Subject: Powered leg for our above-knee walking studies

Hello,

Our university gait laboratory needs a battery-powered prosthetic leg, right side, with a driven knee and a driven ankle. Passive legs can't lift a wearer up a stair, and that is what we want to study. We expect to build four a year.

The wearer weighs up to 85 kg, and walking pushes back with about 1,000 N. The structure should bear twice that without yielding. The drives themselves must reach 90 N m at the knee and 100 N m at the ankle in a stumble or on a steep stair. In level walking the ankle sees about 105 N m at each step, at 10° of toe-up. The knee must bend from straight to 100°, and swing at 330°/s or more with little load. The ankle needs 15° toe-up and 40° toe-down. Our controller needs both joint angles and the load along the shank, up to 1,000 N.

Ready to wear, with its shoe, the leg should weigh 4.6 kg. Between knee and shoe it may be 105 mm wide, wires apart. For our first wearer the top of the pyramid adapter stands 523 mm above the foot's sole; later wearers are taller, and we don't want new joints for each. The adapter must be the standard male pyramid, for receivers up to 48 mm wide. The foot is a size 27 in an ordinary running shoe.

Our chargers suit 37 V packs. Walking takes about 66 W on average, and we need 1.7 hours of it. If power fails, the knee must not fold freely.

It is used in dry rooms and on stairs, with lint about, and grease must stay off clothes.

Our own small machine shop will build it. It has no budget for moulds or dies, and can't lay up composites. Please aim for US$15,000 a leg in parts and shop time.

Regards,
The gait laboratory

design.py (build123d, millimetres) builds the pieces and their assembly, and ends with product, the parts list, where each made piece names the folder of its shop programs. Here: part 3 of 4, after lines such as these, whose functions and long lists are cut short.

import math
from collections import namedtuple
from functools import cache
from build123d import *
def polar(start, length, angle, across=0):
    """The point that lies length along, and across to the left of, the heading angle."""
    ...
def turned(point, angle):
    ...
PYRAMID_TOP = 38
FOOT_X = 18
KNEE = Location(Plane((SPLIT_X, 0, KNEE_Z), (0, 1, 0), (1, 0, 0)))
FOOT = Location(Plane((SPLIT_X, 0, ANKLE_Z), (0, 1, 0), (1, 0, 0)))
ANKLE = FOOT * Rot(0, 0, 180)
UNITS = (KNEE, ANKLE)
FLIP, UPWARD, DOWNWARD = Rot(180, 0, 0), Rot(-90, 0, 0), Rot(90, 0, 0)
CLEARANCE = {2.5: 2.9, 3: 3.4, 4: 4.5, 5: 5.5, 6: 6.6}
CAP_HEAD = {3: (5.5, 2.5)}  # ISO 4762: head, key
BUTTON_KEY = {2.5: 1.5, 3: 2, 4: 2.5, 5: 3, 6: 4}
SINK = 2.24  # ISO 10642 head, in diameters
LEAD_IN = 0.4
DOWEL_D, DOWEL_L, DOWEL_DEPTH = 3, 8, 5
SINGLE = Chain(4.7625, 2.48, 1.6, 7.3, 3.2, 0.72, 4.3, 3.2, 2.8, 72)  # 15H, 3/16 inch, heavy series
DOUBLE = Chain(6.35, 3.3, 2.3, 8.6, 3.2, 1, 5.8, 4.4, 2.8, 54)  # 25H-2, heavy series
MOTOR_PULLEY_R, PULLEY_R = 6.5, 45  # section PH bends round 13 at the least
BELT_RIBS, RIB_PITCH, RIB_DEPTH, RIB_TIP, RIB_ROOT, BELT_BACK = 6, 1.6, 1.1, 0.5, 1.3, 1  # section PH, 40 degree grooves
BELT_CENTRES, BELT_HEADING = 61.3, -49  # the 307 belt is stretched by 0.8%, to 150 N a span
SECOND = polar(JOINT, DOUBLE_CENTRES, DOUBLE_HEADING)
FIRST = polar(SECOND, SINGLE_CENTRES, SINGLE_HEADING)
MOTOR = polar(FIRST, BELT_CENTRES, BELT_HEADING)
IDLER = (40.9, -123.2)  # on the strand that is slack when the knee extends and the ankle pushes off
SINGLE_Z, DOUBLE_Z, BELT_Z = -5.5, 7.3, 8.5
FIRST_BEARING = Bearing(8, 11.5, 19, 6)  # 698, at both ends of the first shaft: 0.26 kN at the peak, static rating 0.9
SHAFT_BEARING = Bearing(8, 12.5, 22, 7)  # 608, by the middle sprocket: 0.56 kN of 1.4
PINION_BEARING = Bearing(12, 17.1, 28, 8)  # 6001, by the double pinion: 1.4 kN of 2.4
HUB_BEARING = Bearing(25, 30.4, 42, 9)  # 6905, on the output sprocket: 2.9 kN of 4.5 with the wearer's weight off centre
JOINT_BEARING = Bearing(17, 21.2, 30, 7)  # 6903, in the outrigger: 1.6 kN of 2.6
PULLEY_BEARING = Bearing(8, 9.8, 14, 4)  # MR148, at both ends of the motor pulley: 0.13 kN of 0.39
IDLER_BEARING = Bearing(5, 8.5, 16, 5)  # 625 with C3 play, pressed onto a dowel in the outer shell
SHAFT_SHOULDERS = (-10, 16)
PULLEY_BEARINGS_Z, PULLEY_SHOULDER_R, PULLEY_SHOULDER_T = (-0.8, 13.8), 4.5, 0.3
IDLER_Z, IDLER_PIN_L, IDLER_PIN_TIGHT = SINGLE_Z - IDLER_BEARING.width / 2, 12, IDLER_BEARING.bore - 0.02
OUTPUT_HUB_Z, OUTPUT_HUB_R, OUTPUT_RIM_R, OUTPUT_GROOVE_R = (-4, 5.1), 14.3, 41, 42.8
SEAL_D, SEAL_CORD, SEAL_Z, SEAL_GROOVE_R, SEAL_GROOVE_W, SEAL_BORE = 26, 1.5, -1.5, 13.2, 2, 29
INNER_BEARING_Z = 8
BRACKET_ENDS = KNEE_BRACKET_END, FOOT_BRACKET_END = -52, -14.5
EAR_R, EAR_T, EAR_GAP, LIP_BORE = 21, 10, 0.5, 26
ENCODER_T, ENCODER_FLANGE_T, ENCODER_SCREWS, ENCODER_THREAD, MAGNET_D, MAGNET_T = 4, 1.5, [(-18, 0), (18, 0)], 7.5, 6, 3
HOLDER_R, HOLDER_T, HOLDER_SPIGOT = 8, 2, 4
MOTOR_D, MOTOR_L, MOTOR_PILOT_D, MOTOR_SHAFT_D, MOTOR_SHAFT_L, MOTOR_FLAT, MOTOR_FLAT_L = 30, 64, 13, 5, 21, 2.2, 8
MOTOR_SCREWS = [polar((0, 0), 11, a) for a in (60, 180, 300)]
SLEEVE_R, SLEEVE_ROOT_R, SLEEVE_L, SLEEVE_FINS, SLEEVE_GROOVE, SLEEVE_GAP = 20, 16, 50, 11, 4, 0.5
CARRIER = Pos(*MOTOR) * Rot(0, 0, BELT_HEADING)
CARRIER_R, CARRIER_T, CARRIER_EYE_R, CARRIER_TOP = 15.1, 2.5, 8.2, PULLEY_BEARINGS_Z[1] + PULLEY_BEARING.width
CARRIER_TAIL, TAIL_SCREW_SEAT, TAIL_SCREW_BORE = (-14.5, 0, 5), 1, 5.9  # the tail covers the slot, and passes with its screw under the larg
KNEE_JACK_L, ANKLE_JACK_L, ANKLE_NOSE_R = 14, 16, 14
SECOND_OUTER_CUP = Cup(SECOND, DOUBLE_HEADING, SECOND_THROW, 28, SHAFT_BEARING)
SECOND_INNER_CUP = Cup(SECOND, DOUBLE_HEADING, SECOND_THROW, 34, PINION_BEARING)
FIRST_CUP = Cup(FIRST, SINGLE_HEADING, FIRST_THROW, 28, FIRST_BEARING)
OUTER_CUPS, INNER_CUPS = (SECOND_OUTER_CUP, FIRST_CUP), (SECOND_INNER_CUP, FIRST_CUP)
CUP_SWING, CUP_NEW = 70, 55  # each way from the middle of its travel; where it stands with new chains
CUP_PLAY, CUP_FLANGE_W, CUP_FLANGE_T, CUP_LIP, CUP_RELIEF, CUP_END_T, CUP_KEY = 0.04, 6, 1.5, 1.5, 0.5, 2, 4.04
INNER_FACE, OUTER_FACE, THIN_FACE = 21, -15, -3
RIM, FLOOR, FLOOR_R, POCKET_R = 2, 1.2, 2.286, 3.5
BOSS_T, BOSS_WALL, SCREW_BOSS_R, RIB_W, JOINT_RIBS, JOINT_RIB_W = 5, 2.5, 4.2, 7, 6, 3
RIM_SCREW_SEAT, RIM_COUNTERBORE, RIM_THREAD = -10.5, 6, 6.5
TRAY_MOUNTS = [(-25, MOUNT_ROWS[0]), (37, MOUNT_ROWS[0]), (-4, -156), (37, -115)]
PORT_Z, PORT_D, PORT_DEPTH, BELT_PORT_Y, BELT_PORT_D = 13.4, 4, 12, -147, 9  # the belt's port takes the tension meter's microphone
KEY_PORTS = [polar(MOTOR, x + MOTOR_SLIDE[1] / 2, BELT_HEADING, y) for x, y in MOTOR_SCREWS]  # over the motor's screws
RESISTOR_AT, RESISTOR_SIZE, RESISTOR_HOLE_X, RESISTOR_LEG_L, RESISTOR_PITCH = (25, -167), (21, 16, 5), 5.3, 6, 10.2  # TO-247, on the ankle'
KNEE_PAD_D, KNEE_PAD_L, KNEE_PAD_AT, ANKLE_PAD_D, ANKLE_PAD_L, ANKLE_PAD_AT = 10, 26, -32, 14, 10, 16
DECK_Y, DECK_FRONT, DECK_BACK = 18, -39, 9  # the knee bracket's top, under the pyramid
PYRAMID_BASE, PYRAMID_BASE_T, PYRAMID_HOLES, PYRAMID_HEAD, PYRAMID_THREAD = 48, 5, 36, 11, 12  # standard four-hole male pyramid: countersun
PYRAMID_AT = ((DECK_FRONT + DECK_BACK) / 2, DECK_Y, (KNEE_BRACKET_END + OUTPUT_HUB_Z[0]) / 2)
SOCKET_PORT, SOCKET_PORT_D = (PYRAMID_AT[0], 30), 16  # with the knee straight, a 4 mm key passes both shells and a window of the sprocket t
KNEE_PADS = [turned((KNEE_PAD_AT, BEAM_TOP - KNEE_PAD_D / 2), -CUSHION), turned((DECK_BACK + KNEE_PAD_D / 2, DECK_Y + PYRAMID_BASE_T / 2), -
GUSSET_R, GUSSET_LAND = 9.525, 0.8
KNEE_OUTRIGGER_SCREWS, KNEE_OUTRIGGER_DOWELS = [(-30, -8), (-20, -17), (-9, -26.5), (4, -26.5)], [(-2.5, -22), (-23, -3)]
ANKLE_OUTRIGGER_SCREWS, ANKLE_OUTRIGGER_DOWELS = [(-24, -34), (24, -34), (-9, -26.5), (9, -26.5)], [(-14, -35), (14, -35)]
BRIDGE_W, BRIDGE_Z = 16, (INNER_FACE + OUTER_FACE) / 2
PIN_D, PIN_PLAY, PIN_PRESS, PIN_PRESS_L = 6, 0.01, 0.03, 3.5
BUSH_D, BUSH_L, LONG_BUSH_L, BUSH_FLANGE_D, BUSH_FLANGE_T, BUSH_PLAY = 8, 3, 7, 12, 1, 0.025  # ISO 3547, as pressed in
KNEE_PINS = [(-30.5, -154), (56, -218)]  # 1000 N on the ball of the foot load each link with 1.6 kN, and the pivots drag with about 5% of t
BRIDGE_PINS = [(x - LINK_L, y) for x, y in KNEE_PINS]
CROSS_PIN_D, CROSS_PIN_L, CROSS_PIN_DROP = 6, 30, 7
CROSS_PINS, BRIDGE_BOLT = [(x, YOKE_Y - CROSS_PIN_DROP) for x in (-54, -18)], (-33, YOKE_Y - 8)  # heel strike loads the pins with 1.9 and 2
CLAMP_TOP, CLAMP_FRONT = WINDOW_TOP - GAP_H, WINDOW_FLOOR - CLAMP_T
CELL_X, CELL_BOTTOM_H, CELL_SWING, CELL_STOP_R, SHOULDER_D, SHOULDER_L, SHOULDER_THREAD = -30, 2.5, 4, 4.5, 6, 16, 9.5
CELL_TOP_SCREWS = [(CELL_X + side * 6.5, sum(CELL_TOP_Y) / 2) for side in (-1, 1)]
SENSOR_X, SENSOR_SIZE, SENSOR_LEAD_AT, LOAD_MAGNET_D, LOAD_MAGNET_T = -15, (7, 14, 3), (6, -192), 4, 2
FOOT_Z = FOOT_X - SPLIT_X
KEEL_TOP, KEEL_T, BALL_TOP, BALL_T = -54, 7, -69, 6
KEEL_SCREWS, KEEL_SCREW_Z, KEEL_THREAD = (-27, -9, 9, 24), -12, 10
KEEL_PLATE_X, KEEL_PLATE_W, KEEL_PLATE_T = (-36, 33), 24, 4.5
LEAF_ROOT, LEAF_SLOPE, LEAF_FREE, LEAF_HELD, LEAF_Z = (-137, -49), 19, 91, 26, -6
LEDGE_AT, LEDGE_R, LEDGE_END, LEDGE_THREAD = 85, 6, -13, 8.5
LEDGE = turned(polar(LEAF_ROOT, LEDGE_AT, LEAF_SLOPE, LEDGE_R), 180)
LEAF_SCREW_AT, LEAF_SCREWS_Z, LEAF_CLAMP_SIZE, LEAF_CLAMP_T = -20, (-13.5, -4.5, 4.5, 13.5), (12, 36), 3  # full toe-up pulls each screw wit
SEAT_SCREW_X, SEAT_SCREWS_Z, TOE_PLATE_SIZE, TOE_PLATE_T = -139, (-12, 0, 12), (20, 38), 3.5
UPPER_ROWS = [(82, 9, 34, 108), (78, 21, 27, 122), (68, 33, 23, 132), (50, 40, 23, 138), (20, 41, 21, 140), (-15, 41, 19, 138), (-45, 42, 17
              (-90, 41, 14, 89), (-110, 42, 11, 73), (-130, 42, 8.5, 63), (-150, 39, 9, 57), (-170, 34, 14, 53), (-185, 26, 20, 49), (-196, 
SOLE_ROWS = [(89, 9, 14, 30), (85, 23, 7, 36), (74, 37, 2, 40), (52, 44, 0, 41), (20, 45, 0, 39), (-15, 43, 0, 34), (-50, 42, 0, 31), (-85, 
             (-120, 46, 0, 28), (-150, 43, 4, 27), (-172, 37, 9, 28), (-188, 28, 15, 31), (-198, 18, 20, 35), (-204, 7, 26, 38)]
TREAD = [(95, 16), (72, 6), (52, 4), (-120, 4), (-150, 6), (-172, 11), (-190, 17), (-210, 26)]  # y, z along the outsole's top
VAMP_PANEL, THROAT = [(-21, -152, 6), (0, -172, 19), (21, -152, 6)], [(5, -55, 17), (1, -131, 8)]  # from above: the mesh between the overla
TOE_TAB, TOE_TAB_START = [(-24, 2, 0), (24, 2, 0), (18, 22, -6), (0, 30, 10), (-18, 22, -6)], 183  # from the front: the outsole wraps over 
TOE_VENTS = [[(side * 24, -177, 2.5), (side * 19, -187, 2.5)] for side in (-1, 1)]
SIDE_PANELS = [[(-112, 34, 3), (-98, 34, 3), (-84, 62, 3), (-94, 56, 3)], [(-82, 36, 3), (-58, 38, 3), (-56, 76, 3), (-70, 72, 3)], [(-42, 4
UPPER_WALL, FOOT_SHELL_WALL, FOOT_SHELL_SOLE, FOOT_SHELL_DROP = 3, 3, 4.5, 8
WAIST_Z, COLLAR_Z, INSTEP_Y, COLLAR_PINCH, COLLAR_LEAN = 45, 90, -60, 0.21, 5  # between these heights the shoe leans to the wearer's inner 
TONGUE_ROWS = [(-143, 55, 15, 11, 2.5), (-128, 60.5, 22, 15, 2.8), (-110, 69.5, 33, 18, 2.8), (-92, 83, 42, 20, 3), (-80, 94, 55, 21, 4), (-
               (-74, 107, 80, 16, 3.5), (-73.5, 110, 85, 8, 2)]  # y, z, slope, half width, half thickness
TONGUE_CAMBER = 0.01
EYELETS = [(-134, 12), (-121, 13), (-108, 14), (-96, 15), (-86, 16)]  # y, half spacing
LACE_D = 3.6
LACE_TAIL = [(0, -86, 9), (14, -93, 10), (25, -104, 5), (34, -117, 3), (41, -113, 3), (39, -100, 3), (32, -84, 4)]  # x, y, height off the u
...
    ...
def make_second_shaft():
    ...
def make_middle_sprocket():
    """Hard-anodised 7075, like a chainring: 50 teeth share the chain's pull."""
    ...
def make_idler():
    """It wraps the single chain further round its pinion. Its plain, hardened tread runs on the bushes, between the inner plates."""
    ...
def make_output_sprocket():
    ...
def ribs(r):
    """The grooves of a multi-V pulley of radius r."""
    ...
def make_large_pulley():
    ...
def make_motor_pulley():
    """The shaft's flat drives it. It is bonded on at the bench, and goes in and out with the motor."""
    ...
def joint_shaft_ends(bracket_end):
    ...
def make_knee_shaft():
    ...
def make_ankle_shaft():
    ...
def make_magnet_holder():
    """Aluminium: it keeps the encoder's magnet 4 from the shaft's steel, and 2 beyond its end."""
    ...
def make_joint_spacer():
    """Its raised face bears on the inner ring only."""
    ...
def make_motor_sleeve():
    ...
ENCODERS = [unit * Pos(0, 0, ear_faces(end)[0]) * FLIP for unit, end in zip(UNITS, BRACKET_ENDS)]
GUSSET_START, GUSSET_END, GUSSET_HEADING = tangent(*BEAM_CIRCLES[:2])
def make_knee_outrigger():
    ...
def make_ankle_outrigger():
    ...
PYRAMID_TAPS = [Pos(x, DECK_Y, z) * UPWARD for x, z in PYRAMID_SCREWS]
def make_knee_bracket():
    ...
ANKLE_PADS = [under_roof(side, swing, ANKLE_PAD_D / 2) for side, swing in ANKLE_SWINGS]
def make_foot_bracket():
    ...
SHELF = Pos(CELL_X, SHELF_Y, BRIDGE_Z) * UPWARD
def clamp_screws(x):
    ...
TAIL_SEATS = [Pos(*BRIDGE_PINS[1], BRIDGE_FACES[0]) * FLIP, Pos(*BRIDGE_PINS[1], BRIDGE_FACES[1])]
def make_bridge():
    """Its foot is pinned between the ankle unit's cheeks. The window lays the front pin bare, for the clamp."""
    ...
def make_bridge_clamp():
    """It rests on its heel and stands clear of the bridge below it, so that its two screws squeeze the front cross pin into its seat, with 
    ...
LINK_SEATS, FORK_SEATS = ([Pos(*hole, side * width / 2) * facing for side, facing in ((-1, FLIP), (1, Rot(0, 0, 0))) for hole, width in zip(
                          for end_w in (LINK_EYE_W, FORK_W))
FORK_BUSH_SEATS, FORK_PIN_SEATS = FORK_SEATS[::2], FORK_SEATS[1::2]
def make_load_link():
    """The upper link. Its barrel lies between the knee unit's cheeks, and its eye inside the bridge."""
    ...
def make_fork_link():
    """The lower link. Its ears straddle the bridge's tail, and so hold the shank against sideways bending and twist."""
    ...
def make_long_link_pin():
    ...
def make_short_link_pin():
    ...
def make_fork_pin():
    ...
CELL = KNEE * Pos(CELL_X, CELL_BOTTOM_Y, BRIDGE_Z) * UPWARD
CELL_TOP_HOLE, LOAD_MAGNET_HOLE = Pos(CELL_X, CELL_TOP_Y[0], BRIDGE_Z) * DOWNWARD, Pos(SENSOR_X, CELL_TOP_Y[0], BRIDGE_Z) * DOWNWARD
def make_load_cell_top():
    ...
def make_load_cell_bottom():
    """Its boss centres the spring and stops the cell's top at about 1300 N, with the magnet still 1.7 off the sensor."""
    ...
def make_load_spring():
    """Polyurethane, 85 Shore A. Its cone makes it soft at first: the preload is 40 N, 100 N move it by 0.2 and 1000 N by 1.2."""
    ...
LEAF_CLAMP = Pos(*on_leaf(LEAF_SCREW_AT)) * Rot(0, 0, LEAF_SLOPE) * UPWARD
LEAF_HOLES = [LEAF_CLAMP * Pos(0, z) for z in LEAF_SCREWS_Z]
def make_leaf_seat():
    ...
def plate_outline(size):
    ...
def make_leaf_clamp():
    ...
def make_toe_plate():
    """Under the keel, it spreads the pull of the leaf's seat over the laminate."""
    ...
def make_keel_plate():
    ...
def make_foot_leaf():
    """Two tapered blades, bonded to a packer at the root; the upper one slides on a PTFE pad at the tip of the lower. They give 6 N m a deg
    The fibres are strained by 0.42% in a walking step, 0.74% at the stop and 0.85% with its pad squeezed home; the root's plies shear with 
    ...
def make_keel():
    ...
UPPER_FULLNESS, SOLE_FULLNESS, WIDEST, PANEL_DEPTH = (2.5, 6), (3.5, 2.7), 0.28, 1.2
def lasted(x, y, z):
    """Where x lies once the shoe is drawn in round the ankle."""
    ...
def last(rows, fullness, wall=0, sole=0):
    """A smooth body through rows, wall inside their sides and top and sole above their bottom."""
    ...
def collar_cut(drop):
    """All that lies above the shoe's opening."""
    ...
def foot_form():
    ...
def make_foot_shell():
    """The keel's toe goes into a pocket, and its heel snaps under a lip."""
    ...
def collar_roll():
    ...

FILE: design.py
def tongue_pad():
    with BuildPart() as pad:
        for y, z, slope, half, thick in TONGUE_ROWS:
            along = polar((0, 0), 1, slope)
            points = [(half * c, thick * s - TONGUE_CAMBER * along[0] * (half * c) ** 2) for c, s in (polar((0, 0), 1, 30 * k - 90) for k in range(12))]
            with BuildSketch(Plane((lasted(0, y, z), y, z), (1, 0, 0), (0, -along[0], -along[1]))):
                with BuildLine():
                    add(Edge.make_spline(points, periodic=True, parameters=list(range(13))))
                make_face()
        loft()
    return pad.part


def make_shoe_tongue():
    with BuildPart() as tongue:
        add(tongue_pad())
        add(foot_form(), mode=Mode.SUBTRACT)
    return tongue.part


def make_shoe_upper():
    with BuildPart() as panels:
        for outline in (VAMP_PANEL, *TOE_VENTS):
            layer(wrap(*outline), 38, 140)
        for outline in SIDE_PANELS:
            extrude(Plane.YZ * wrap(*outline), amount=60, both=True)
        add(last(UPPER_ROWS, UPPER_FULLNESS, PANEL_DEPTH, PANEL_DEPTH), mode=Mode.SUBTRACT)
    with BuildPart() as upper:
        add(last(UPPER_ROWS, UPPER_FULLNESS))
        add(panels.part, mode=Mode.SUBTRACT)
        add(last(UPPER_ROWS, UPPER_FULLNESS, UPPER_WALL, UPPER_WALL), mode=Mode.SUBTRACT)
        extrude(collar_cut(0), amount=60, both=True, mode=Mode.SUBTRACT)
        layer(wrap(*THROAT), WAIST_Z, 140, Mode.SUBTRACT)
        add(collar_roll())
        add(tongue_pad(), mode=Mode.SUBTRACT)
    return upper.part


def tread():
    """All that lies under the midsole, and before it at the toe."""
    with BuildPart() as body:
        with BuildSketch(Plane.YZ):
            with BuildLine():
                FilletPolyline(*TREAD, radius=40)
                Polyline(TREAD[-1], (TREAD[-1][0], -5), (TREAD[0][0], -5), TREAD[0])
            make_face()
        extrude(amount=60, both=True)
        extrude(Plane.XZ.offset(TOE_TAB_START) * wrap(*TOE_TAB), amount=25, dir=(0, -1, 0))
    return body.part


def sole(mode):
    with BuildPart() as body:
        add(last(SOLE_ROWS, SOLE_FULLNESS))
        add(last(UPPER_ROWS, UPPER_FULLNESS), mode=Mode.SUBTRACT)
        add(tread(), mode=mode)
    return body.part


def make_shoe_outsole():
    return sole(Mode.INTERSECT)


def make_shoe_midsole():
    return sole(Mode.SUBTRACT)


def make_shoe_lace():
    """One cord: a loop that lies on the inner side, down the eyelets, up again over itself, and out into the standing loop and its tail."""
    r, instep = LACE_D / 2, last(UPPER_ROWS, UPPER_FULLNESS)

    def over(x, y, lift):
        point, normal = max(instep.find_intersection_points(Axis((x, y, 0), (0, 0, 1))), key=lambda hit: hit[0].Z)
        return point + normal * lift

    def zigzag(side, lift):
        points = []
        for k, (y, x) in enumerate(EYELETS):
            crest = lasted(0, y, over(0, y, 0).Z)
            points += [over(crest, (y + EYELETS[k - 1][0]) / 2, lift)] * bool(k) + [over(crest + side * (-1) ** k * x, y, r)]
        return points

    def bend_radius(a, b, c):
        return 0.48 * min((b - a).length, (c - b).length) / math.tan(math.radians((b - a).get_angle(c - b)) / 2)

    laced = [*zigzag(1, r)[::-1], over(0, EYELETS[0][0], r), *zigzag(-1, 3.3 * r)]
    points = [*[over(*p) for p in LACE_TAIL], *laced, *map(Vector, LACE_LOOP)]
    with BuildPart() as lace:
        with BuildLine() as path:
            FilletPolyline(*points, radius=[1.3 * r if b in laced else bend_radius(a, b, c) for a, b, c in zip(points, points[1:], points[2:])])
        with BuildSketch(Plane(points[0], z_dir=points[1] - points[0])):
            Circle(r)
        sweep(path=path.wire())
    return lace.part


# ================================================================ battery pack and board
def pack_outline(inset=0):
    return wrap(*[(x, y, r - inset) for x, y, r in PACK_OUTLINE])


def pack_body(inset):
    face = PACK_FACE + inset
    with BuildPart() as body:
        layer(pack_outline(inset), PACK_FACE - 1, PACK_BACK)
        with BuildSketch(Plane.YZ):
            with BuildLine():
                TangentArc((PACK_TAPER_Y, face), (0, face + PACK_TAPER), tangent=(1, 0))
                Polyline((0, face + PACK_TAPER), (0, 0), (-200, 0), (-200, face), (PACK_TAPER_Y, face))
            make_face()
        extrude(amount=60, both=True, mode=Mode.INTERSECT)
        fillet([e for e in body.edges() if e.bounding_box().max.Z < face + PACK_TAPER and abs(e.center().Y - PACK_TAPER_Y) > 0.1], PACK_EDGE_R - inset)
    return body.part


def gusset_relief():
    """Room for the outrigger's gusset."""
    reach = GUSSET_R + 6
    with BuildSketch(Plane((*GUSSET_START, OUTER_FACE), (*turned((1, 0), GUSSET_HEADING), 0), (*turned((0, 1), GUSSET_HEADING), 0))) as sketch:
        Polygon((-5, 0), (reach, 0), (-5, reach + 5), align=None)
    return sketch.sketch


PACK_SCREW_PLACES = [Pos(x, y, PACK_SCREW_Z) * Rot(0, 90 * side, 0) for x, y, side in PACK_SCREWS]
GROMMET = Pos(*GROMMET_AT) * Rot(0, 90, 0)
LEAD_TIE = Pos(*LEAD_TIE_AT) * Rot(0, 90, 0) * Rot(0, 0, LEAD_TIE_HEADING)
GROMMET_SLOT_L = PACK_BACK - GROMMET_AT[2]
TRAY_FLOOR = PACK_BACK - PACK_WALL


def make_battery_cover():
    """It slides off the grommet, which comes out with the battery."""
    with BuildPart() as cover:
        add(pack_body(0))
        add(pack_body(PACK_WALL), mode=Mode.SUBTRACT)
        extrude(gusset_relief(), amount=42, both=True, mode=Mode.SUBTRACT)
        with Locations(*PACK_SCREW_PLACES):
            drilled(CLEARANCE[3], PACK_WALL)
        with Locations(GROMMET):
            drilled(GROMMET_HOLE, PACK_WALL)
            Box(GROMMET_SLOT_L, GROMMET_HOLE, PACK_WALL, align=(Align.MAX, Align.CENTER, Align.MAX), mode=Mode.SUBTRACT)
        with Locations(*places(TIE_BRIDGES, PACK_FACE, FLIP), LEAD_TIE):
            Box(4, 9, 3, align=(Align.CENTER, Align.CENTER, Align.MIN))
            Box(4, 4, 1.5, align=(Align.CENTER, Align.CENTER, Align.MIN), mode=Mode.SUBTRACT)
    return cover.part


def battery_rim(width):
    with BuildSketch() as sketch:
        with Locations(BATTERY_AT):
            RectangleRounded(BATTERY_SIZE[0] + 4, BATTERY_SIZE[1] + 5, 4)
            RectangleRounded(BATTERY_SIZE[0] + 1, BATTERY_SIZE[1] + 1, 2.5, mode=Mode.SUBTRACT)
            Rectangle(width, 2 * BATTERY_SIZE[1], mode=Mode.INTERSECT)
    return sketch.sketch


def make_battery_tray():
    """Above and below the battery its rim reaches past the battery's middle, and holds it while the cover is off. The cups' screws are reached through its floor."""
    inset = PACK_WALL + PACK_PLAY
    with BuildPart() as tray:
        layer(pack_outline(inset), TRAY_FLOOR, PACK_BACK)
        layer(battery_rim(2 * BATTERY_SIZE[0]), TRAY_FLOOR - TRAY_RIM_H, TRAY_FLOOR)
        layer(battery_rim(TRAY_POCKET_W), TRAY_FLOOR - TRAY_POCKET_H, TRAY_FLOOR)
        layer(Pos(*TRAY_WINDOW_AT) * plate_outline(TRAY_WINDOW), TRAY_FLOOR, PACK_BACK, Mode.SUBTRACT)
        with Locations(*places(cup_screws(*OUTER_CUPS), PACK_BACK)):
            drilled(6, PACK_WALL + TRAY_RIM_H)
        extrude(gusset_relief(), amount=42, both=True, mode=Mode.SUBTRACT)
        with Locations(*[place * Pos(0, 0, -PACK_WALL) for place in PACK_SCREW_PLACES]):
            Box(10, 10, 7.5, align=(Align.CENTER, Align.CENTER, Align.MAX))
            drilled(4, 6)
        with Locations(GROMMET * Pos(-GROMMET_SLOT_L, 0, 0)):  # the tongue that shuts the cover's slot
            Box(GROMMET_SLOT_L - 3.5, GROMMET_HOLE - 2 * PACK_PLAY, PACK_WALL, align=(Align.MIN, Align.CENTER, Align.MAX))
            Box(PACK_WALL, GROMMET_HOLE - 2 * PACK_PLAY, 2 * PACK_WALL, align=(Align.MIN, Align.CENTER, Align.MAX))
        with Locations(GROMMET):
            drilled(GROMMET_HOLE, PACK_WALL)
        for mount in TRAY_MOUNTS:
            layer(ring(0, 4, mount), PACK_BACK, OUTER_FACE)
        with Locations(*places(TRAY_MOUNTS, TRAY_FLOOR, FLIP)):
            countersunk(3, OUTER_FACE - TRAY_FLOOR)
        with Locations(*places(TRAY_MOUNTS, TRAY_FLOOR)):
            drilled(9, 7)
    return tray.part


def make_battery_pad():
    """Self-adhesive foam; the cover squeezes it by a third and so holds the battery."""
    with BuildPart() as pad:
        with BuildSketch():
            RectangleRounded(*BATTERY_PAD_SIZE, 3)
        extrude(amount=BATTERY_PAD_T)
    return pad.part


def make_main_board():
    with BuildPart() as board:
        with BuildSketch():
            RectangleRounded(*BOARD_SIZE, BOARD_CORNER_R)
            with Locations(*BOARD_HOLES):
                Circle(1.6, mode=Mode.SUBTRACT)
            with Locations(*PLUG_PEGS):
                Circle(PLUG_PEG_D / 2, mode=Mode.SUBTRACT)
        extrude(amount=BOARD_T)
    return board.part


def make_switch_guard():
    """The main switch's slider stands 2 below its rim, where a fingernail reaches it and a knock does not."""
    with BuildPart() as guard:
        with BuildSketch():
            RectangleRounded(*(size + 2 * GUARD_WALL for size in GUARD_WELL), GUARD_WALL + 0.5)
            RectangleRounded(*GUARD_WELL, 0.5, mode=Mode.SUBTRACT)
        extrude(amount=GUARD_H)
        chamfer(guard.edges().group_by(Axis.Z)[-1], LEAD_IN)
    return guard.part


# ================================================================ bought parts
def chain_loop(chain, wheels, rows):
    pins = chain_pins(chain, wheels)
    links = [Pos((a[0] + b[0]) / 2, (a[1] + b[1]) / 2) * Rot(0, 0, math.degrees(math.atan2(b[1] - a[1], b[0] - a[0]))) for a, b in zip(pins, pins[1:] + pins[:1])]
    plates = []
    for height, these in ((chain.plate_h, links[::2]), (chain.plate_h - 0.6, links[1::2])):
        x, y = polar((chain.pitch / 2, 0), height / 2, 115)
        with BuildSketch() as plate:
            with BuildLine():
                for s in (1, -1):
                    ThreePointArc((s * x, y), (s * (chain.pitch + height) / 2, 0), (s * x, -y))
                    ThreePointArc((x, s * y), (0, s * chain.waist / 2), (-x, s * y))
            make_face()
        plates.append(Sketch([link * plate.face() for link in these]))
    bushes, rivets = (Sketch([Pos(*pin) * disc for pin in pins]) for disc in (ring(0, d / 2).face() for d in (chain.roller, chain.pin)))
    inner, outer = chain.inner / 2, chain.inner / 2 + chain.plate_t
    stack = [(rivets, rows[0] - chain.pin_l / 2), (plates[1], rows[0] - outer - chain.plate_t)]
    for z in rows:
        stack += [(plates[0], z - outer), (bushes, z - inner), (plates[0], z + inner), (plates[1], z + outer)]
    stack += [(rivets, rows[-1] + outer + chain.plate_t), (None, rows[-1] + chain.pin_l / 2)]
    with BuildPart() as loop:
        add([extrude(Pos(0, 0, z0) * sketch, amount=z1 - z0, dir=(0, 0, 1), clean=False, mode=Mode.PRIVATE) for (sketch, z0), (_, z1) in zip(stack, stack[1:])], clean=False)
    return loop.part


def make_single_chain():
    return chain_loop(SINGLE, SINGLE_WHEELS, [SINGLE_Z])


def make_double_chain():
    return chain_loop(DOUBLE, DOUBLE_WHEELS, DOUBLE_STRANDS)


def make_belt():
    half = BELT_RIBS * RIB_PITCH / 2
    big, small = (0, 0, PULLEY_R), (BELT_CENTRES, 0, MOTOR_PULLEY_R)
    with BuildPart() as belt:
        for wheel, other in ((big, small), (small, big)):
            start, end, heading = tangent(wheel, other)
            r = wheel[2]
            cut = Pos(*wheel[:2]) * Rot(0, 0, heading) * section([(r + BELT_BACK, BELT_Z - half), (r, BELT_Z - half), *ribs(r), (r, BELT_Z + half), (r + BELT_BACK, BELT_Z + half)])
            revolve(cut, Axis((*wheel[:2], 0), (0, 0, -1)), 2 * heading % 360)
            extrude(cut, amount=math.dist(start, end), dir=Vector(end) - Vector(start))
    return belt.part


def make_motor():
    with BuildPart() as motor:
        revolve(section([(0, -MOTOR_L), (MOTOR_D / 2 - 1, -MOTOR_L), (MOTOR_D / 2, 1 - MOTOR_L), (MOTOR_D / 2, 0), (MOTOR_PILOT_D / 2 - 0.02, 0), (MOTOR_PILOT_D / 2 - 0.02, 2),
                         (MOTOR_SHAFT_D / 2 + 0.02, 2), (MOTOR_SHAFT_D / 2 + 0.02, -8), (8, -8), (8, 10 - MOTOR_L), (0, 10 - MOTOR_L)]), Axis.Z)
        with Locations(*MOTOR_SCREWS):
            drilled(3, 6)
    return motor.part


def make_motor_rotor():
    r = MOTOR_SHAFT_D / 2
    with BuildPart() as rotor:
        revolve(section([(0, 10.2 - MOTOR_L), (7.6, 10.2 - MOTOR_L), (7.6, -8.2), (r, -8.2), (r, MOTOR_SHAFT_L - LEAD_IN), (r - LEAD_IN, MOTOR_SHAFT_L), (0, MOTOR_SHAFT_L)]), Axis.Z)
        with Locations((MOTOR_FLAT, 0, MOTOR_SHAFT_L)):
            Box(r, 2 * r, MOTOR_FLAT_L, align=(Align.MIN, Align.CENTER, Align.MAX), mode=Mode.SUBTRACT)
    return rotor.part


def make_inner_ring(bearing):
    with BuildPart() as race:
        layer(ring(bearing.bore / 2, bearing.inner_ring / 2), 0, bearing.width)
    return race.part


def make_outer_ring(bearing):
    with BuildPart() as race:
        layer(ring(bearing.inner_ring / 2 + 0.3, bearing.outside / 2), 0, bearing.width)
        chamfer(race.edges().filter_by(GeomType.CIRCLE).group_by(SortBy.RADIUS)[-1], 0.3)
    return race.part


def make_link_bush(length):
    bore, r = (PIN_D + BUSH_PLAY) / 2, BUSH_D / 2
    with BuildPart() as bush:
        revolve(section([(bore, -length), (r - 0.2, -length), (r, 0.5 - length), (r, 0), (BUSH_FLANGE_D / 2, 0), (BUSH_FLANGE_D / 2, BUSH_FLANGE_T), (bore, BUSH_FLANGE_T)]), Axis.Z)
    return bush.part


RESISTOR = ANKLE * Pos(*RESISTOR_AT, OUTER_FACE) * FLIP
RESISTOR_FOOT = RESISTOR_HOLE_X - RESISTOR_SIZE[0]


def make_brake_resistor():
    with BuildPart() as resistor:
        with Locations((RESISTOR_FOOT, 0)):
            Box(*RESISTOR_SIZE, align=(Align.MIN, Align.CENTER, Align.MIN))
        with Locations(*[(RESISTOR_FOOT, side * RESISTOR_PITCH / 2, RESISTOR_SIZE[2] / 2) for side in (-1, 1)]):
            Box(RESISTOR_LEG_L, 1.5, 0.8, align=(Align.MAX, Align.CENTER, Align.CENTER))
        with Locations((0, 0, RESISTOR_SIZE[2])):
            drilled(3.6, RESISTOR_SIZE[2])
    return resistor.part


def make_seal():
    with BuildPart() as seal:
        Torus((SEAL_D + SEAL_CORD) / 2, SEAL_CORD / 2)
    return seal.part


def make_encoder():
    with BuildPart() as encoder:
        revolve(section([(0, 1), (HOLDER_R + 1, 1), (HOLDER_R + 1, -1), (LIP_BORE / 2 - 0.05, -1), (LIP_BORE / 2 - 0.05, 0), (EAR_R, 0), (EAR_R, ENCODER_FLANGE_T), (15, ENCODER_FLANGE_T),
                         (15, ENCODER_T), (14, ENCODER_T + 1), (0, ENCODER_T + 1)]), Axis.Z)
        with Locations(*places(ENCODER_SCREWS, ENCODER_T)):
            drilled(CLEARANCE[2.5], ENCODER_T)
    return encoder.part

def make_pyramid():
    height = PYRAMID_TOP - DECK_Y
    with BuildPart() as pyramid:
        with BuildSketch():
            RectangleRounded(PYRAMID_BASE, PYRAMID_BASE, 4)
        extrude(amount=PYRAMID_BASE_T)
        with BuildSketch(Plane.XZ):
            with BuildLine():
                TangentArc((0, PYRAMID_BASE_T + 5), (18, PYRAMID_BASE_T), tangent=(1, 0))
                Polyline((18, PYRAMID_BASE_T), (0, PYRAMID_BASE_T), (0, PYRAMID_BASE_T + 5))
            make_face()
        revolve(axis=Axis.Z)
        with BuildSketch(Plane.XY.offset(height)) as top:
            Rectangle(16.5, 16.5)
            chamfer(top.vertices(), 2.5)
        extrude(amount=-12, taper=15)
        with Locations((0, 0, PYRAMID_BASE_T)), GridLocations(PYRAMID_HOLES, PYRAMID_HOLES, 2, 2):
            drilled(CLEARANCE[6], PYRAMID_BASE_T)
            sunk(PYRAMID_HEAD)
    return pyramid.part


def make_battery():
    with BuildPart() as battery:
        Box(*BATTERY_SIZE, align=(Align.CENTER, Align.CENTER, Align.MAX))
        fillet(battery.edges(), 3)
    return battery.part


def make_load_sensor():
    with BuildPart() as sensor:
        Box(*SENSOR_SIZE, align=(Align.CENTER, Align.CENTER, Align.MIN))
    return sensor.part


def make_grommet():
    r, bore = GROMMET_HOLE / 2, GROMMET_BORE / 2
    with BuildPart() as grommet:
        revolve(section([(bore, -1.5), (r + 2, -1.5), (r + 2, 0), (r, 0), (r, PACK_WALL), (r + 2, PACK_WALL), (r + 2, PACK_WALL + 1.5), (bore, PACK_WALL + 1.5)]), Axis.Z)
    return grommet.part


def make_plug(d, wall=RIM):
    r, end = d / 2, -wall - 0.8
    with BuildPart() as plug:
        revolve(section([(0, end), (r - LEAD_IN, end), (r + 0.4, -wall - 0.2), (r + 0.1, -wall), (r + 0.1, 0), (r + 0.6, 0), (r + 0.3, 0.6), (0, 0.6)]), Axis.Z)
    return plug.part


def make_board_spacer():
    with BuildPart() as spacer:
        layer(ring(1.6, 3), 0, BOARD_SPACER_L)
    return spacer.part


def make_insert():
    with BuildPart() as insert:
        layer(ring(1.5, 2), -4, 0)
    return insert.part


def make_pin(d, length, edge):
    with BuildPart() as pin:
        layer(ring(0, d / 2), 0, length)
        if edge:
            chamfer(pin.edges().filter_by(GeomType.CIRCLE), edge)
    return pin.part


def make_knee_stop_pad():
    return make_pin(KNEE_PAD_D, KNEE_PAD_L, 0)


def make_ankle_stop_pad():
    return make_pin(ANKLE_PAD_D, ANKLE_PAD_L, 0)


def screw(d, length, head, key):
    """head: its half section, from the shank outward and up."""
    top = head[-1][1]
    with BuildPart() as bolt:
        revolve(section([(0, -length), (0.4 * d, -length), (d / 2, 0.1 * d - length), *head, (0, top)]), Axis.Z)
        layer(hexagon(key), top - 0.35 * d, top, Mode.SUBTRACT)
    return bolt.part


@cache
def make_cap_screw(d, length):
    r, key = CAP_HEAD[d][0] / 2, CAP_HEAD[d][1]
    return screw(d, length, [(d / 2, 0), (r, 0), (r, 0.9 * d), (r - 0.1 * d, d)], key)


@cache
def make_button_screw(d, length):
    return screw(d, length, [(d / 2, 0), (0.9 * d, 0), (0.9 * d, 0.1 * d), (0.75 * d, 0.35 * d), (0.45 * d, 0.55 * d)], BUTTON_KEY[d])


@cache
def make_flat_screw(d, length):
    return screw(d, length, [(d / 2, (1 - SINK) * d / 2), (SINK * d / 2, 0)], BUTTON_KEY[d])


def make_pyramid_screw():
    return screw(6, 12, [(3, 3 - PYRAMID_HEAD / 2), (PYRAMID_HEAD / 2, 0)], BUTTON_KEY[6])


def make_shoulder_screw():
    return screw(5, SHOULDER_L + SHOULDER_THREAD, [(2.5, -SHOULDER_L), (SHOULDER_D / 2, -SHOULDER_L), (SHOULDER_D / 2, 0), (5, 0), (5, 4.5)], 3)


# ================================================================ assembly
def both(*locations):
    """These places in the knee unit, then in the ankle unit."""
    return [unit * location for unit in UNITS for location in locations]


def each(find):
    return [unit * location for unit, housing in zip(UNITS, HOUSINGS) for location in find(housing)]


def copies(name, *numbers):
    return [f"{name}-{n}" for n in numbers]


def share(name, count, unit):
    """The copies that belong to unit 0 (knee) or 1 (ankle), where each has count."""
    return copies(name, *range(unit * count + 1, (unit + 1) * count + 1))


def at(frame, *point):
    return [round(v, 3) for v in (frame * Pos(*point)).position]


if __name__ == "__main__":
    def put(shape, locations):
        return [location * shape for location in locations]

    def cup_place(cup, face, facing=Rot(0, 0, 0)):
        return Pos(*cup_centre(cup), face) * Rot(0, 0, cup.heading + 90 + CUP_NEW) * facing

    cup_screw_places = [place for cups, z, facing in ((OUTER_CUPS, OUTER_FACE - CUP_FLANGE_T, FLIP), (INNER_CUPS, INNER_FACE + CUP_FLANGE_T, Rot(0, 0, 0))) for place in places(cup_screws(*cups), z, facing)]
    first_bearings = both(Pos(*FIRST, SHAFT_SHOULDERS[0] - FIRST_BEARING.width), Pos(*FIRST, SHAFT_SHOULDERS[1]))
    shaft_bearings, pinion_bearings = both(Pos(*SECOND, SHAFT_SHOULDERS[0] - SHAFT_BEARING.width)), both(Pos(*SECOND, SHAFT_SHOULDERS[1]))
    joint_bearings, hub_bearings = [unit * Pos(0, 0, joint_shaft_ends(end)[0]) for unit, end in zip(UNITS, BRACKET_ENDS)], both(Pos(0, 0, INNER_BEARING_Z))
    pulley_bearings = both(*places([MOTOR], PULLEY_BEARINGS_Z[0]), *places([MOTOR], PULLEY_BEARINGS_Z[1]))
    outrigger_dowels = [unit * Pos(*p, OUTER_FACE - DOWEL_L / 2) for unit, dowels in zip(UNITS, (KNEE_OUTRIGGER_DOWELS, ANKLE_OUTRIGGER_DOWELS)) for p in dowels]
    outrigger_screws = [unit * place for unit, screws in zip(UNITS, (KNEE_OUTRIGGER_SCREWS, ANKLE_OUTRIGGER_SCREWS)) for place in places(screws, OUTER_FACE + BOSS_T)]
    (upper_link, lower_link), (post_pin, tail_pin) = ([KNEE * place for place in places(pins, BRIDGE_Z)] for pins in (KNEE_PINS, BRIDGE_PINS))
    cell_screws = [*places(CELL_TOP_SCREWS, OUTER_FACE, FLIP), *places(CELL_TOP_SCREWS, INNER_FACE)]
    keel_plate, leaf = FOOT * Pos(0, KEEL_TOP - KEEL_T, KEEL_SCREW_Z) * DOWNWARD, FOOT * Pos(0, 0, LEAF_Z)
    toe_plate = leaf * Pos(SEAT_SCREW_X, BALL_TOP - BALL_T) * DOWNWARD
    shoe, battery = Pos(FOOT_X, 0, 0), KNEE * Pos(*BATTERY_AT, TRAY_FLOOR - BATTERY_GAP)
    battery_pads = [*places(TRAY_PADS, TRAY_FLOOR, Rot(0, 0, 90) * FLIP), *[Pos(BATTERY_AT[0], y, PACK_FACE + PACK_WALL) for y in COVER_PADS_Y]]

    assembly = Compound(children=[
        KNEE * make_knee_outer_shell(),  # Knee outer shell-1
        KNEE * make_knee_inner_shell(),  # Knee inner shell-1
        ANKLE * make_ankle_outer_shell(),  # Ankle outer shell-1
        ANKLE * make_ankle_inner_shell(),  # Ankle inner shell-1
        KNEE * make_knee_baffle(),  # Knee baffle-1
        ANKLE * make_ankle_baffle(),  # Ankle baffle-1
        *put(make_cap_screw(3, 16), each(lambda h: places(h.screws, RIM_SCREW_SEAT, FLIP))),  # Rim screw
        *put(make_pin(DOWEL_D, DOWEL_L, 0.3), each(lambda h: places(h.dowels, -DOWEL_L / 2))),  # Shell dowel
        *put(make_plug(PORT_D), each(oil_ports)),  # Oil port plug
        *put(make_plug(PORT_D), each(lambda h: [sight_port(h)])),  # Sight plug
        *put(make_plug(BELT_PORT_D), each(lambda h: [belt_port(h), *places(KEY_PORTS, INNER_FACE)])),  # Belt port plug
        *put(make_plug(SOCKET_PORT_D, FLOOR), [KNEE * port for port in SOCKET_PORTS]),  # Socket port plug
        ANKLE * Pos(*LEDGE, LEDGE_END) * FLIP * make_button_screw(4, 20),  # Ledge screw-1
        *put(make_joint_cap(), both(Pos(0, 0, INNER_FACE))),  # Joint cap
        *put(make_motor(), both(CARRIER * Pos(0, 0, THIN_FACE))),  # Motor
        *put(make_motor_rotor(), both(CARRIER * Pos(0, 0, THIN_FACE))),  # Motor rotor
        *put(make_motor_carrier(), both(CARRIER)),  # Motor carrier
        *put(make_cap_screw(3, 10), both(*[CARRIER * place for place in places(MOTOR_SCREWS[::2], CARRIER_T)])),  # Motor screw
        *put(make_button_screw(3, 8), both(CARRIER * Pos(*MOTOR_SCREWS[1], TAIL_SCREW_SEAT))),  # Tail screw
        KNEE * jack_screw(KNEE_HOUSING) * make_flat_screw(3, KNEE_JACK_L),  # Jack screw-1
        ANKLE * jack_screw(ANKLE_HOUSING) * make_flat_screw(3, ANKLE_JACK_L),  # Long jack screw-1
        *put(make_motor_sleeve(), both(Pos(*MOTOR, OUTER_FACE - SLEEVE_GAP - SLEEVE_L))),  # Motor sleeve
        *put(make_motor_pulley(), both(CARRIER)),  # Motor pulley
        *put(make_inner_ring(PULLEY_BEARING), pulley_bearings),  # Pulley bearing inner
        *put(make_outer_ring(PULLEY_BEARING), pulley_bearings),  # Pulley bearing outer
        *put(make_belt(), both(Pos(*FIRST) * Rot(0, 0, BELT_HEADING))),  # Belt
        *put(make_large_pulley(), both(Pos(*FIRST))),  # Large pulley
        *put(make_first_shaft(), both(Pos(*FIRST))),  # First shaft
        *put(make_single_chain(), UNITS),  # Single chain
        *put(make_idler(), both(Pos(*IDLER, SINGLE_Z))),  # Idler
        *put(make_pin(IDLER_BEARING.bore, IDLER_PIN_L, 0.5), both(Pos(*IDLER, OUTER_FACE))),  # Idler pin
        *put(make_inner_ring(IDLER_BEARING), both(Pos(*IDLER, IDLER_Z))),  # Idler bearing inner
        *put(make_outer_ring(IDLER_BEARING), both(Pos(*IDLER, IDLER_Z))),  # Idler bearing outer
        *put(make_middle_sprocket(), both(Pos(*SECOND))),  # Middle sprocket
        *put(make_second_shaft(), both(Pos(*SECOND))),  # Second shaft
        *put(make_double_chain(), UNITS),  # Double chain
        *put(make_output_sprocket(), UNITS),  # Output sprocket
        *put(make_seal(), both(Pos(0, 0, SEAL_Z))),  # Hub seal
        *put(make_eccentric_cup(), both(cup_place(FIRST_CUP, OUTER_FACE, FLIP), cup_place(FIRST_CUP, INNER_FACE))),  # Eccentric cup
        *put(make_second_outer_cup(), both(cup_place(SECOND_OUTER_CUP, OUTER_FACE, FLIP))),  # Second outer cup
        *put(make_second_inner_cup(), both(cup_place(SECOND_INNER_CUP, INNER_FACE))),  # Second inner cup
        *put(make_button_screw(3, 6), both(*cup_screw_places)),  # Cup screw
        *put(make_inner_ring(FIRST_BEARING), first_bearings),  # First bearing inner
        *put(make_outer_ring(FIRST_BEARING), first_bearings),  # First bearing outer
        *put(make_inner_ring(SHAFT_BEARING), shaft_bearings),  # Shaft bearing inner
        *put(make_outer_ring(SHAFT_BEARING), shaft_bearings),  # Shaft bearing outer
        *put(make_inner_ring(PINION_BEARING), pinion_bearings),  # Pinion bearing inner
        *put(make_outer_ring(PINION_BEARING), pinion_bearings),  # Pinion bearing outer
        *put(make_inner_ring(HUB_BEARING), hub_bearings),  # Hub bearing inner
        *put(make_outer_ring(HUB_BEARING), hub_bearings),  # Hub bearing outer
        *put(make_inner_ring(JOINT_BEARING), joint_bearings),  # Joint bearing inner
        *put(make_outer_ring(JOINT_BEARING), joint_bearings),  # Joint bearing outer
        *put(make_joint_spacer(), [unit * Pos(0, 0, end) * FLIP for unit, end in zip(UNITS, BRACKET_ENDS)]),  # Joint spacer
        KNEE * make_knee_shaft(),  # Knee shaft-1
        ANKLE * make_ankle_shaft(),  # Ankle shaft-1
        *put(make_magnet_holder(), [end * FLIP for end in joint_bearings]),  # Magnet holder
        *put(make_pin(MAGNET_D, MAGNET_T, 0.2), [end * Pos(0, 0, -HOLDER_T) for end in joint_bearings]),  # Encoder magnet
        *put(make_encoder(), ENCODERS),  # Encoder
        *put(make_button_screw(2.5, 8), [encoder * Pos(*p, ENCODER_FLANGE_T) for encoder in ENCODERS for p in ENCODER_SCREWS]),  # Encoder screw
        KNEE * make_knee_outrigger(),  # Knee outrigger-1
        ANKLE * make_ankle_outrigger(),  # Ankle outrigger-1
        *put(make_pin(DOWEL_D, DOWEL_L, 0.3), outrigger_dowels),  # Outrigger dowel
        *put(make_flat_screw(4, 12), outrigger_screws),  # Outrigger screw
        *put(make_knee_stop_pad(), [KNEE * Pos(*p, OUTER_FACE - KNEE_PAD_L) for p in KNEE_PADS]),  # Knee stop pad
        *put(make_ankle_stop_pad(), [FOOT * Pos(*p, OUTPUT_HUB_Z[0] - ANKLE_PAD_L) for p in ANKLE_PADS]),  # Ankle stop pad
        KNEE * make_knee_bracket(),  # Knee bracket-1
        KNEE * Pos(*PYRAMID_AT) * UPWARD * make_pyramid(),  # Pyramid-1
        *put(make_pyramid_screw(), [KNEE * tap * Pos(0, 0, PYRAMID_BASE_T) for tap in PYRAMID_TAPS]),  # Pyramid screw
        KNEE * make_bridge(),  # Bridge-1
        *put(make_pin(CROSS_PIN_D, CROSS_PIN_L, 0.5), [KNEE * place for place in places(CROSS_PINS, BRIDGE_Z - CROSS_PIN_L / 2)]),  # Cross pin
        KNEE * Pos(*BRIDGE_BOLT, OUTER_FACE) * FLIP * make_flat_screw(4, 20),  # Bridge bolt-1
        KNEE * make_bridge_clamp(),  # Bridge clamp-1
        *put(make_button_screw(4, 16), [KNEE * place for place in clamp_screws(CLAMP_FRONT)]),  # Clamp screw
        upper_link * make_load_link(),  # Load link-1
        lower_link * make_fork_link(),  # Fork link-1
        *put(make_link_bush(BUSH_L), [upper_link * place for place in LINK_SEATS]),  # Link bush
        *put(make_link_bush(LONG_BUSH_L), [*[lower_link * place for place in FORK_BUSH_SEATS], *[KNEE * place for place in TAIL_SEATS]]),  # Long link bush
        *put(make_long_link_pin(), [upper_link, lower_link]),  # Long link pin
        post_pin * make_short_link_pin(),  # Short link pin-1
        tail_pin * make_fork_pin(),  # Fork pin-1
        KNEE * make_load_cell_top(),  # Load cell top-1
        CELL * make_load_cell_bottom(),  # Load cell bottom-1
        CELL * make_load_spring(),  # Load spring-1
        KNEE * SHELF * Pos(0, 0, SHOULDER_L) * make_shoulder_screw(),  # Shoulder screw-1
        *put(make_flat_screw(4, 12), [KNEE * place for place in cell_screws]),  # Cell top screw
        KNEE * LOAD_MAGNET_HOLE * FLIP * make_pin(LOAD_MAGNET_D, LOAD_MAGNET_T, 0.2),  # Load magnet-1
        CELL * Pos(SENSOR_X - CELL_X, 0) * make_load_sensor(),  # Load sensor-1
        FOOT * make_foot_bracket(),  # Foot bracket-1
        FOOT * Pos(0, 0, FOOT_Z) * make_keel(),  # Keel-1
        keel_plate * make_keel_plate(),  # Keel plate-1
        *put(make_flat_screw(5, 20), [keel_plate * Pos(x, 0, KEEL_PLATE_T) for x in KEEL_SCREWS]),  # Keel screw
        leaf * make_foot_leaf(),  # Foot leaf-1
        leaf * make_leaf_seat(),  # Leaf seat-1
        leaf * LEAF_CLAMP * make_leaf_clamp(),  # Leaf clamp-1
        *put(make_button_screw(4, 16), [leaf * hole * Pos(0, 0, LEAF_CLAMP_T) for hole in LEAF_HOLES]),  # Leaf screw
        toe_plate * make_toe_plate(),  # Toe plate-1
        *put(make_flat_screw(5, 20), [toe_plate * Pos(0, z, TOE_PLATE_T) for z in SEAT_SCREWS_Z]),  # Seat screw
        shoe * make_foot_shell(),  # Foot shell-1
        shoe * make_shoe_upper(),  # Shoe upper-1
        shoe * make_shoe_tongue(),  # Shoe tongue-1
        shoe * make_shoe_midsole(),  # Shoe midsole-1
        shoe * make_shoe_outsole(),  # Shoe outsole-1
        shoe * make_shoe_lace(),  # Shoe lace-1
        KNEE * make_battery_tray(),  # Battery tray-1
        KNEE * make_battery_cover(),  # Battery cover-1
        *put(make_battery_pad(), [KNEE * place for place in battery_pads]),  # Battery pad
        battery * make_battery(),  # Battery-1
        *put(make_flat_screw(3, 10), [KNEE * place for place in places(TRAY_MOUNTS, TRAY_FLOOR, FLIP)]),  # Tray screw
        *put(make_insert(), [KNEE * place * Pos(0, 0, -PACK_WALL) for place in PACK_SCREW_PLACES]),  # Tray insert
        *put(make_button_screw(3, 6), [KNEE * place for place in PACK_SCREW_PLACES]),  # Cover screw
        KNEE * GROMMET * Pos(0, 0, -PACK_WALL) * make_grommet(),  # Grommet-1
        BOARD * make_main_board(),  # Main board-1
        BOARD * Pos(*SWITCH_AT, BOARD_T) * make_switch_guard(),  # Switch guard-1
        *put(make_board_spacer(), [BOARD * Pos(*p, -BOARD_SPACER_L) for p in BOARD_HOLES]),  # Board spacer
        *put(make_button_screw(3, 14), [BOARD * Pos(*p, BOARD_T) for p in BOARD_HOLES]),  # Board screw
        RESISTOR * make_brake_resistor(),  # Brake resistor-1
        RESISTOR * Pos(0, 0, RESISTOR_SIZE[2]) * make_button_screw(3, 10),  # Resistor screw-1
    ])

    def made(name, material="aluminium 7075-T6", finish="aluminium", **more):
        return {name: {"folder": name.lower().replace(" ", "_"), "material": material, "finish": finish, **more}}

    def bought(name, what, **more):
        return {name: {"bought": what, **more}}

    STEEL = "alloy steel 42CrMo4"
    MOTOR_NAME = "brushless DC motor 30 x 64, four-pole, 48 V 200 W, 27.6 mNm/A, with Hall sensors"
    SHOE_NAME = "running shoe, right, size 43"
    pieces = [
        *[made(name) for name in ("Knee outer shell", "Knee inner shell", "Ankle outer shell", "Ankle inner shell", "Joint cap", "Motor carrier", "Large pulley", "Middle sprocket",
                                  "Eccentric cup", "Second outer cup", "Second inner cup", "Joint spacer", "Magnet holder",
                                  "Knee outrigger", "Ankle outrigger", "Knee bracket", "Bridge", "Bridge clamp", "Load link", "Fork link", "Load cell top", "Load cell bottom",
                                  "Foot bracket", "Keel plate", "Leaf seat", "Leaf clamp", "Toe plate")],
        *[made(name, STEEL, "blackened steel") for name in ("Motor pulley", "First shaft", "Idler", "Second shaft", "Output sprocket", "Knee shaft", "Ankle shaft")],
        *[made(name, "stainless steel 420", "stainless steel") for name in ("Long link pin", "Short link pin", "Fork pin")],
        *[made(name, "PET", "white plastic") for name in ("Knee baffle", "Ankle baffle")],
        *[made(name, "TPU", "black rubber") for name in ("Knee stop pad", "Ankle stop pad")],  # polyurethane cord, 95 Shore A
        *[made(name, "PA12", "black plastic") for name in ("Battery tray", "Battery cover", "Switch guard")],
        made("Battery pad", "foam", "black rubber"),
        made("Motor sleeve", "aluminium 6061-T6", "#141416 anodised"),
        made("Load spring", "TPU", "black rubber"),
        made("Main board", "FR4", "#16241a plastic"),
        bought("Motor", MOTOR_NAME, finish="black paint", material="steel", grams=235,
               threads=[{"male": False, "d": 3, "pitch": 0.5, "from": [*p, 0], "to": [*p, -6]} for p in MOTOR_SCREWS]),

        bought("Motor rotor", MOTOR_NAME, finish="steel", material="steel", grams=65),
        bought("Belt", "multi-V belt 6 PH 307, polyester cord", finish="black rubber", material="rubber", grams=6),
        bought("Single chain", "bush chain 15H, heavy series, pitch 4.7625, 72 links, with press-fit connecting link", finish="steel", material="steel", grams=35),
        bought("Double chain", "roller chain 25H-2, heavy series, pitch 6.35, 54 links, with press-fit connecting link", finish="steel", material="steel", grams=113),
        bought("Hub seal", "ORING 26x1.5"),
        *[bought(f"{kind} bearing {race}", f"BEARING {size}")
          for kind, size in (("First", 698), ("Idler", 625), ("Shaft", 608), ("Pinion", 6001), ("Joint", 6903)) for race in ("inner", "outer")],
        *[bought(f"Hub bearing {race}", "ball bearing 6905-2RS, 25 x 42 x 9", finish="steel", material="steel", grams=grams) for race, grams in (("inner", 14), ("outer", 28))],
        *[bought(f"Pulley bearing {race}", "ball bearing MR148-ZZ, 8 x 14 x 4", finish="steel", material="steel", grams=grams) for race, grams in (("inner", 0.7), ("outer", 1.3))],
        bought("Link bush", "flanged plain bush ISO 3547 6 x 8 x 4, steel-backed, PTFE-lined", finish="zinc steel", material="steel", grams=1.1),
        bought("Long link bush", "flanged plain bush ISO 3547 6 x 8 x 8, steel-backed, PTFE-lined", finish="zinc steel", material="steel", grams=1.8),
        bought("Encoder", "absolute magnetic encoder module, 12 bit SSI, 3.3 V, flange 42, with leads", finish="black plastic", material="plastic", grams=8),
        bought("Encoder magnet", "neodymium magnet 6 x 3, diametrally magnetised", finish="chrome", material="steel", grams=0.6),
        bought("Load magnet", "MAGNET 4x2"),
        bought("Load sensor", "linear Hall sensor, potted, 3.3 V, with leads", finish="black plastic", material="plastic", grams=1),
        bought("Pyramid", "prosthetic male pyramid adapter, four-hole, titanium", finish="stainless steel", material="titanium", grams=58),
        bought("Pyramid screw", "adapter screw M6 x 12, class 10.9, countersunk head 11", finish="blackened steel", material="steel", grams=2.7,
               threads=[{"male": True, "d": 6, "pitch": 1, "from": [0, 0, -3], "to": [0, 0, -12]}]),
        bought("Shoulder screw", "shoulder screw ISO 7379 6 x 16 M5", finish="blackened steel", material="steel", grams=7,
               threads=[{"male": True, "d": 5, "pitch": 0.8, "from": [0, 0, -SHOULDER_L], "to": [0, 0, -SHOULDER_L - SHOULDER_THREAD]}]),
        bought("Brake resistor", f"thick-film power resistor {BRAKE_OHMS} ohm 100 W, TO-247, insulated", finish="black plastic", material="plastic", grams=3.5),
        bought("Keel", "low-profile carbon-fibre prosthetic foot keel, size 27", finish="black plastic", material="carbon fibre", grams=110),
        bought("Foot leaf", "unidirectional carbon-fibre twin leaf spring 117 x 48, each blade tapered 3.3 to 1.4", finish="black plastic", material="carbon fibre", grams=44),  # leaf and keel are laid up to drawing by a composites shop
        bought("Foot shell", "prosthetic foot shell, polyurethane foam, right, size 27", finish="#c99868 plastic", material="foam", grams=200),
        bought("Shoe upper", SHOE_NAME, finish="#8d9096 fabric", material="fabric", grams=100),
        bought("Shoe tongue", SHOE_NAME, finish="#8d9096 fabric", material="fabric", grams=10),
        bought("Shoe midsole", SHOE_NAME, finish="white plastic", material="foam", grams=90),
        bought("Shoe outsole", SHOE_NAME, finish="#2c181a rubber", material="rubber", grams=95),
        bought("Shoe lace", SHOE_NAME, finish="#d9d5d0 fabric", material="fabric", grams=5),
        bought("Battery", "lithium-polymer battery 37 V 3.2 Ah 118 Wh, ten cells, with protection circuit, balancer and thermistor, with leads", finish="#2a4f9a plastic", grams=620),
        bought("Grommet", "rubber grommet 9 x 12 x 1.6", finish="black rubber", material="rubber", grams=0.6),
        *[bought(name, "rubber blanking plug 4", finish="black rubber", material="rubber", grams=0.1) for name in ("Oil port plug", "Sight plug")],
        bought("Belt port plug", "rubber blanking plug 9", finish="black rubber", material="rubber", grams=0.4),
        bought("Socket port plug", "rubber blanking plug 16", finish="#a9acb0 rubber", material="rubber", grams=0.8),  # pulled with the knee bent
        bought("Board spacer", "nylon spacer 6 x 3.2 x 8", finish="white plastic", material="PA6", grams=0.2),
        bought("Tray insert", "INSERT M3x4"),
        *[bought(name, what, finish="stainless steel") for name, what in {"Cover screw": "ISO7380 M3x6", "Clamp screw": "ISO7380 M4x16", "Long jack screw": "ISO10642 M3x16"}.items()],
        *[bought(name, what) for name, what in {  # in aluminium and steel, every screw goes in with medium threadlocker
            "Rim screw": "ISO4762 M3x16", "Motor screw": "ISO4762 M3x10", "Bridge bolt": "ISO10642 M4x20", "Leaf screw": "ISO7380 M4x16", "Ledge screw": "ISO7380 M4x20",
            "Cup screw": "ISO7380 M3x6", "Board screw": "ISO7380 M3x14", "Resistor screw": "ISO7380 M3x10", "Encoder screw": "ISO7380 M2.5x8",
            "Tail screw": "ISO7380 M3x8", "Jack screw": "ISO10642 M3x14", "Tray screw": "ISO10642 M3x10",
            "Outrigger screw": "ISO10642 M4x12", "Cell top screw": "ISO10642 M4x12", "Keel screw": "ISO10642 M5x20", "Seat screw": "ISO10642 M5x20",
            "Shell dowel": "ISO2338 3x8", "Outrigger dowel": "ISO2338 3x8", "Idler pin": "ISO2338 5x12", "Cross pin": "ISO2338 6x30"}.items()],
    ]

    INSIDE, OUTSIDE, ABOVE, BELOW, FRONT, BACK = [1, 0, 0], [-1, 0, 0], [0, 0, 1], [0, 0, -1], [0, -1, 0], [0, 1, 0]
    NAMES, BRACKETS, JACK_SCREWS = ("Knee", "Ankle"), ("Knee bracket-1", "Foot bracket-1"), ("Jack screw-1", "Long jack screw-1")
    SHOE = [f"Shoe {part}-1" for part in ("upper", "tongue", "midsole", "outsole", "lace")]
    BEARINGS = {"Pulley": 2, "First": 2, "Idler": 1, "Shaft": 1, "Pinion": 1, "Hub": 1, "Joint": 1}  # in each unit

    def rings(race, k, *kinds):
        return [c for kind in kinds for c in share(f"{kind} bearing {race}", BEARINGS[kind], k)]

    def output_parts(k):
        return [f"{NAMES[k]} shaft-1", BRACKETS[k], *rings("inner", k, "Hub", "Joint"),
                *[f"{name}-{k + 1}" for name in ("Output sprocket", "Hub seal", "Magnet holder", "Encoder magnet", "Joint spacer")]]

    def housing_parts(k):
        counts = {"Rim screw": 6, "Shell dowel": 2, "Oil port plug": 2, "Sight plug": 1, "Belt port plug": 4, "Joint cap": 1,
                  "Motor": 1, "Motor carrier": 1, "Motor screw": 2, "Tail screw": 1, "Motor sleeve": 1, "Belt": 1, "Single chain": 1, "Idler pin": 1, "Double chain": 1,
                  "Eccentric cup": 2, "Second outer cup": 1, "Second inner cup": 1, "Cup screw": 8, "Encoder": 1, "Encoder screw": 2, "Outrigger dowel": 2, "Outrigger screw": 4}
        return [*[f"{NAMES[k]} {part}-1" for part in ("outer shell", "inner shell", "baffle", "outrigger")], JACK_SCREWS[k],
                *rings("outer", k, "Pulley", "First", "Shaft", "Pinion", "Hub", "Joint"), *rings("inner", k, "Idler"),
                *[c for name, count in counts.items() for c in share(name, count, k)]]

    def drive_bodies(k):
        name = NAMES[k].lower()
        return {f"{name} second shaft": [f"Second shaft-{k + 1}", f"Middle sprocket-{k + 1}", *rings("inner", k, "Shaft", "Pinion")],
                f"{name} first shaft": [f"First shaft-{k + 1}", f"Large pulley-{k + 1}", *rings("inner", k, "First")],
                f"{name} rotor": [f"Motor pulley-{k + 1}", f"Motor rotor-{k + 1}", *rings("inner", k, "Pulley")],
                f"{name} idler": [f"Idler-{k + 1}", *rings("outer", k, "Idler")]}

    def hinge(name, on, moves, point, axis=INSIDE, **more):
        return {"name": name, "type": "hinge", "on": on, "moves": moves, "at": point, "axis": axis, **more}

    def drive_joints(k):
        return [hinge(body, f"{NAMES[k].lower()} unit", body, at(UNITS[k], *centre)) for body, centre in zip(drive_bodies(k), (SECOND, FIRST, MOTOR, IDLER))]

    def drive_couples(k):
        joints = [NAMES[k].lower(), *drive_bodies(k)]
        stages = (("Second shaft", "Output sprocket", "Double chain"), ("First shaft", "Middle sprocket", "Single chain"), ("Motor pulley", "Large pulley", "Belt"))
        idler = {"follows": joints[4], "drive": joints[2], "between": [f"Idler-{k + 1}", f"First shaft-{k + 1}"], "belt": f"Single chain-{k + 1}", "crossed": True}
        return [{"follows": joints[n + 1], "drive": joints[n], "between": [f"{small}-{k + 1}", f"{large}-{k + 1}"], "belt": f"{belt}-{k + 1}"}
                for n, (small, large, belt) in enumerate(stages)] + [idler]

    def unit_joins(k):
        outer, inner, outrigger, shaft = (f"{NAMES[k]} {part}-1" for part in ("outer shell", "inner shell", "outrigger", "shaft"))
        n, (double_plug, single_plug) = k + 1, share("Oil port plug", 2, k)
        journals = {"Pulley": f"Motor pulley-{n}", "First": f"First shaft-{n}", "Idler": f"Idler pin-{n}", "Shaft": f"Second shaft-{n}", "Pinion": f"Second shaft-{n}", "Joint": shaft}
        pressed = [(f"Output sprocket-{n}", shaft), (f"Idler bearing outer-{n}", f"Idler-{n}"), *[(c, journal) for kind, journal in journals.items() for c in rings("inner", k, kind)],
                   *[(c, outer) for c in (single_plug, f"Idler pin-{n}", *share("Shell dowel", 2, k))], *[(c, outrigger) for c in (f"Joint bearing outer-{n}", *share("Outrigger dowel", 2, k))],
                   *[(c, inner) for c in (f"Joint cap-{n}", f"Sight plug-{n}", double_plug, *share("Belt port plug", 4, k))]]
        glued = [(f"Encoder magnet-{n}", f"Magnet holder-{n}"), (f"Magnet holder-{n}", shaft), (f"Motor sleeve-{n}", f"Motor-{n}"), (f"Motor pulley-{n}", f"Motor rotor-{n}"),
                 (f"Large pulley-{n}", f"First shaft-{n}"), (f"Middle sprocket-{n}", f"Second shaft-{n}"), (BRACKETS[k], shaft),
                 (f"Hub bearing inner-{n}", f"Output sprocket-{n}"), *[(c, (outrigger, BRACKETS[k])[k]) for c in copies(f"{NAMES[k]} stop pad", 1, 2)]]
        return [[*pair, "press"] for pair in pressed] + [[*pair, "glue"] for pair in glued]

    def step(names, way=None, travel=30):
        return {"put": [names] if isinstance(names, str) else names, **({"from": way, "travel": travel} if way else {})}

    def looped(name):
        return {"put": [name], "in_place": "wound"}  # a chain is laid round its wheels and closed by its connecting link; the belt goes on slack, with the motor slid in

    def outward(location):
        return [round(v, 4) for v in location.z_axis.direction]

    def bearing(kind, n):
        return [f"{kind} bearing outer-{n}", f"{kind} bearing inner-{n}"]

    def cup_steps(k, side, way, *shafts):
        """side: 0 outer, 1 inner."""
        cups = {"second": f"Second {('outer', 'inner')[side]} cup-{k + 1}", "first": f"Eccentric cup-{2 * k + side + 1}"}
        screws = {shaft: share("Cup screw", 2, 4 * k + 2 * side + n) for n, shaft in enumerate(cups)}
        return [step([cups[shaft] for shaft in shafts], way), step([c for shaft in shafts for c in screws[shaft]], way)]

    def group(name, way, travel, *steps):
        return [{"group": name, "steps": list(steps)}, step("@" + name, way, travel)]
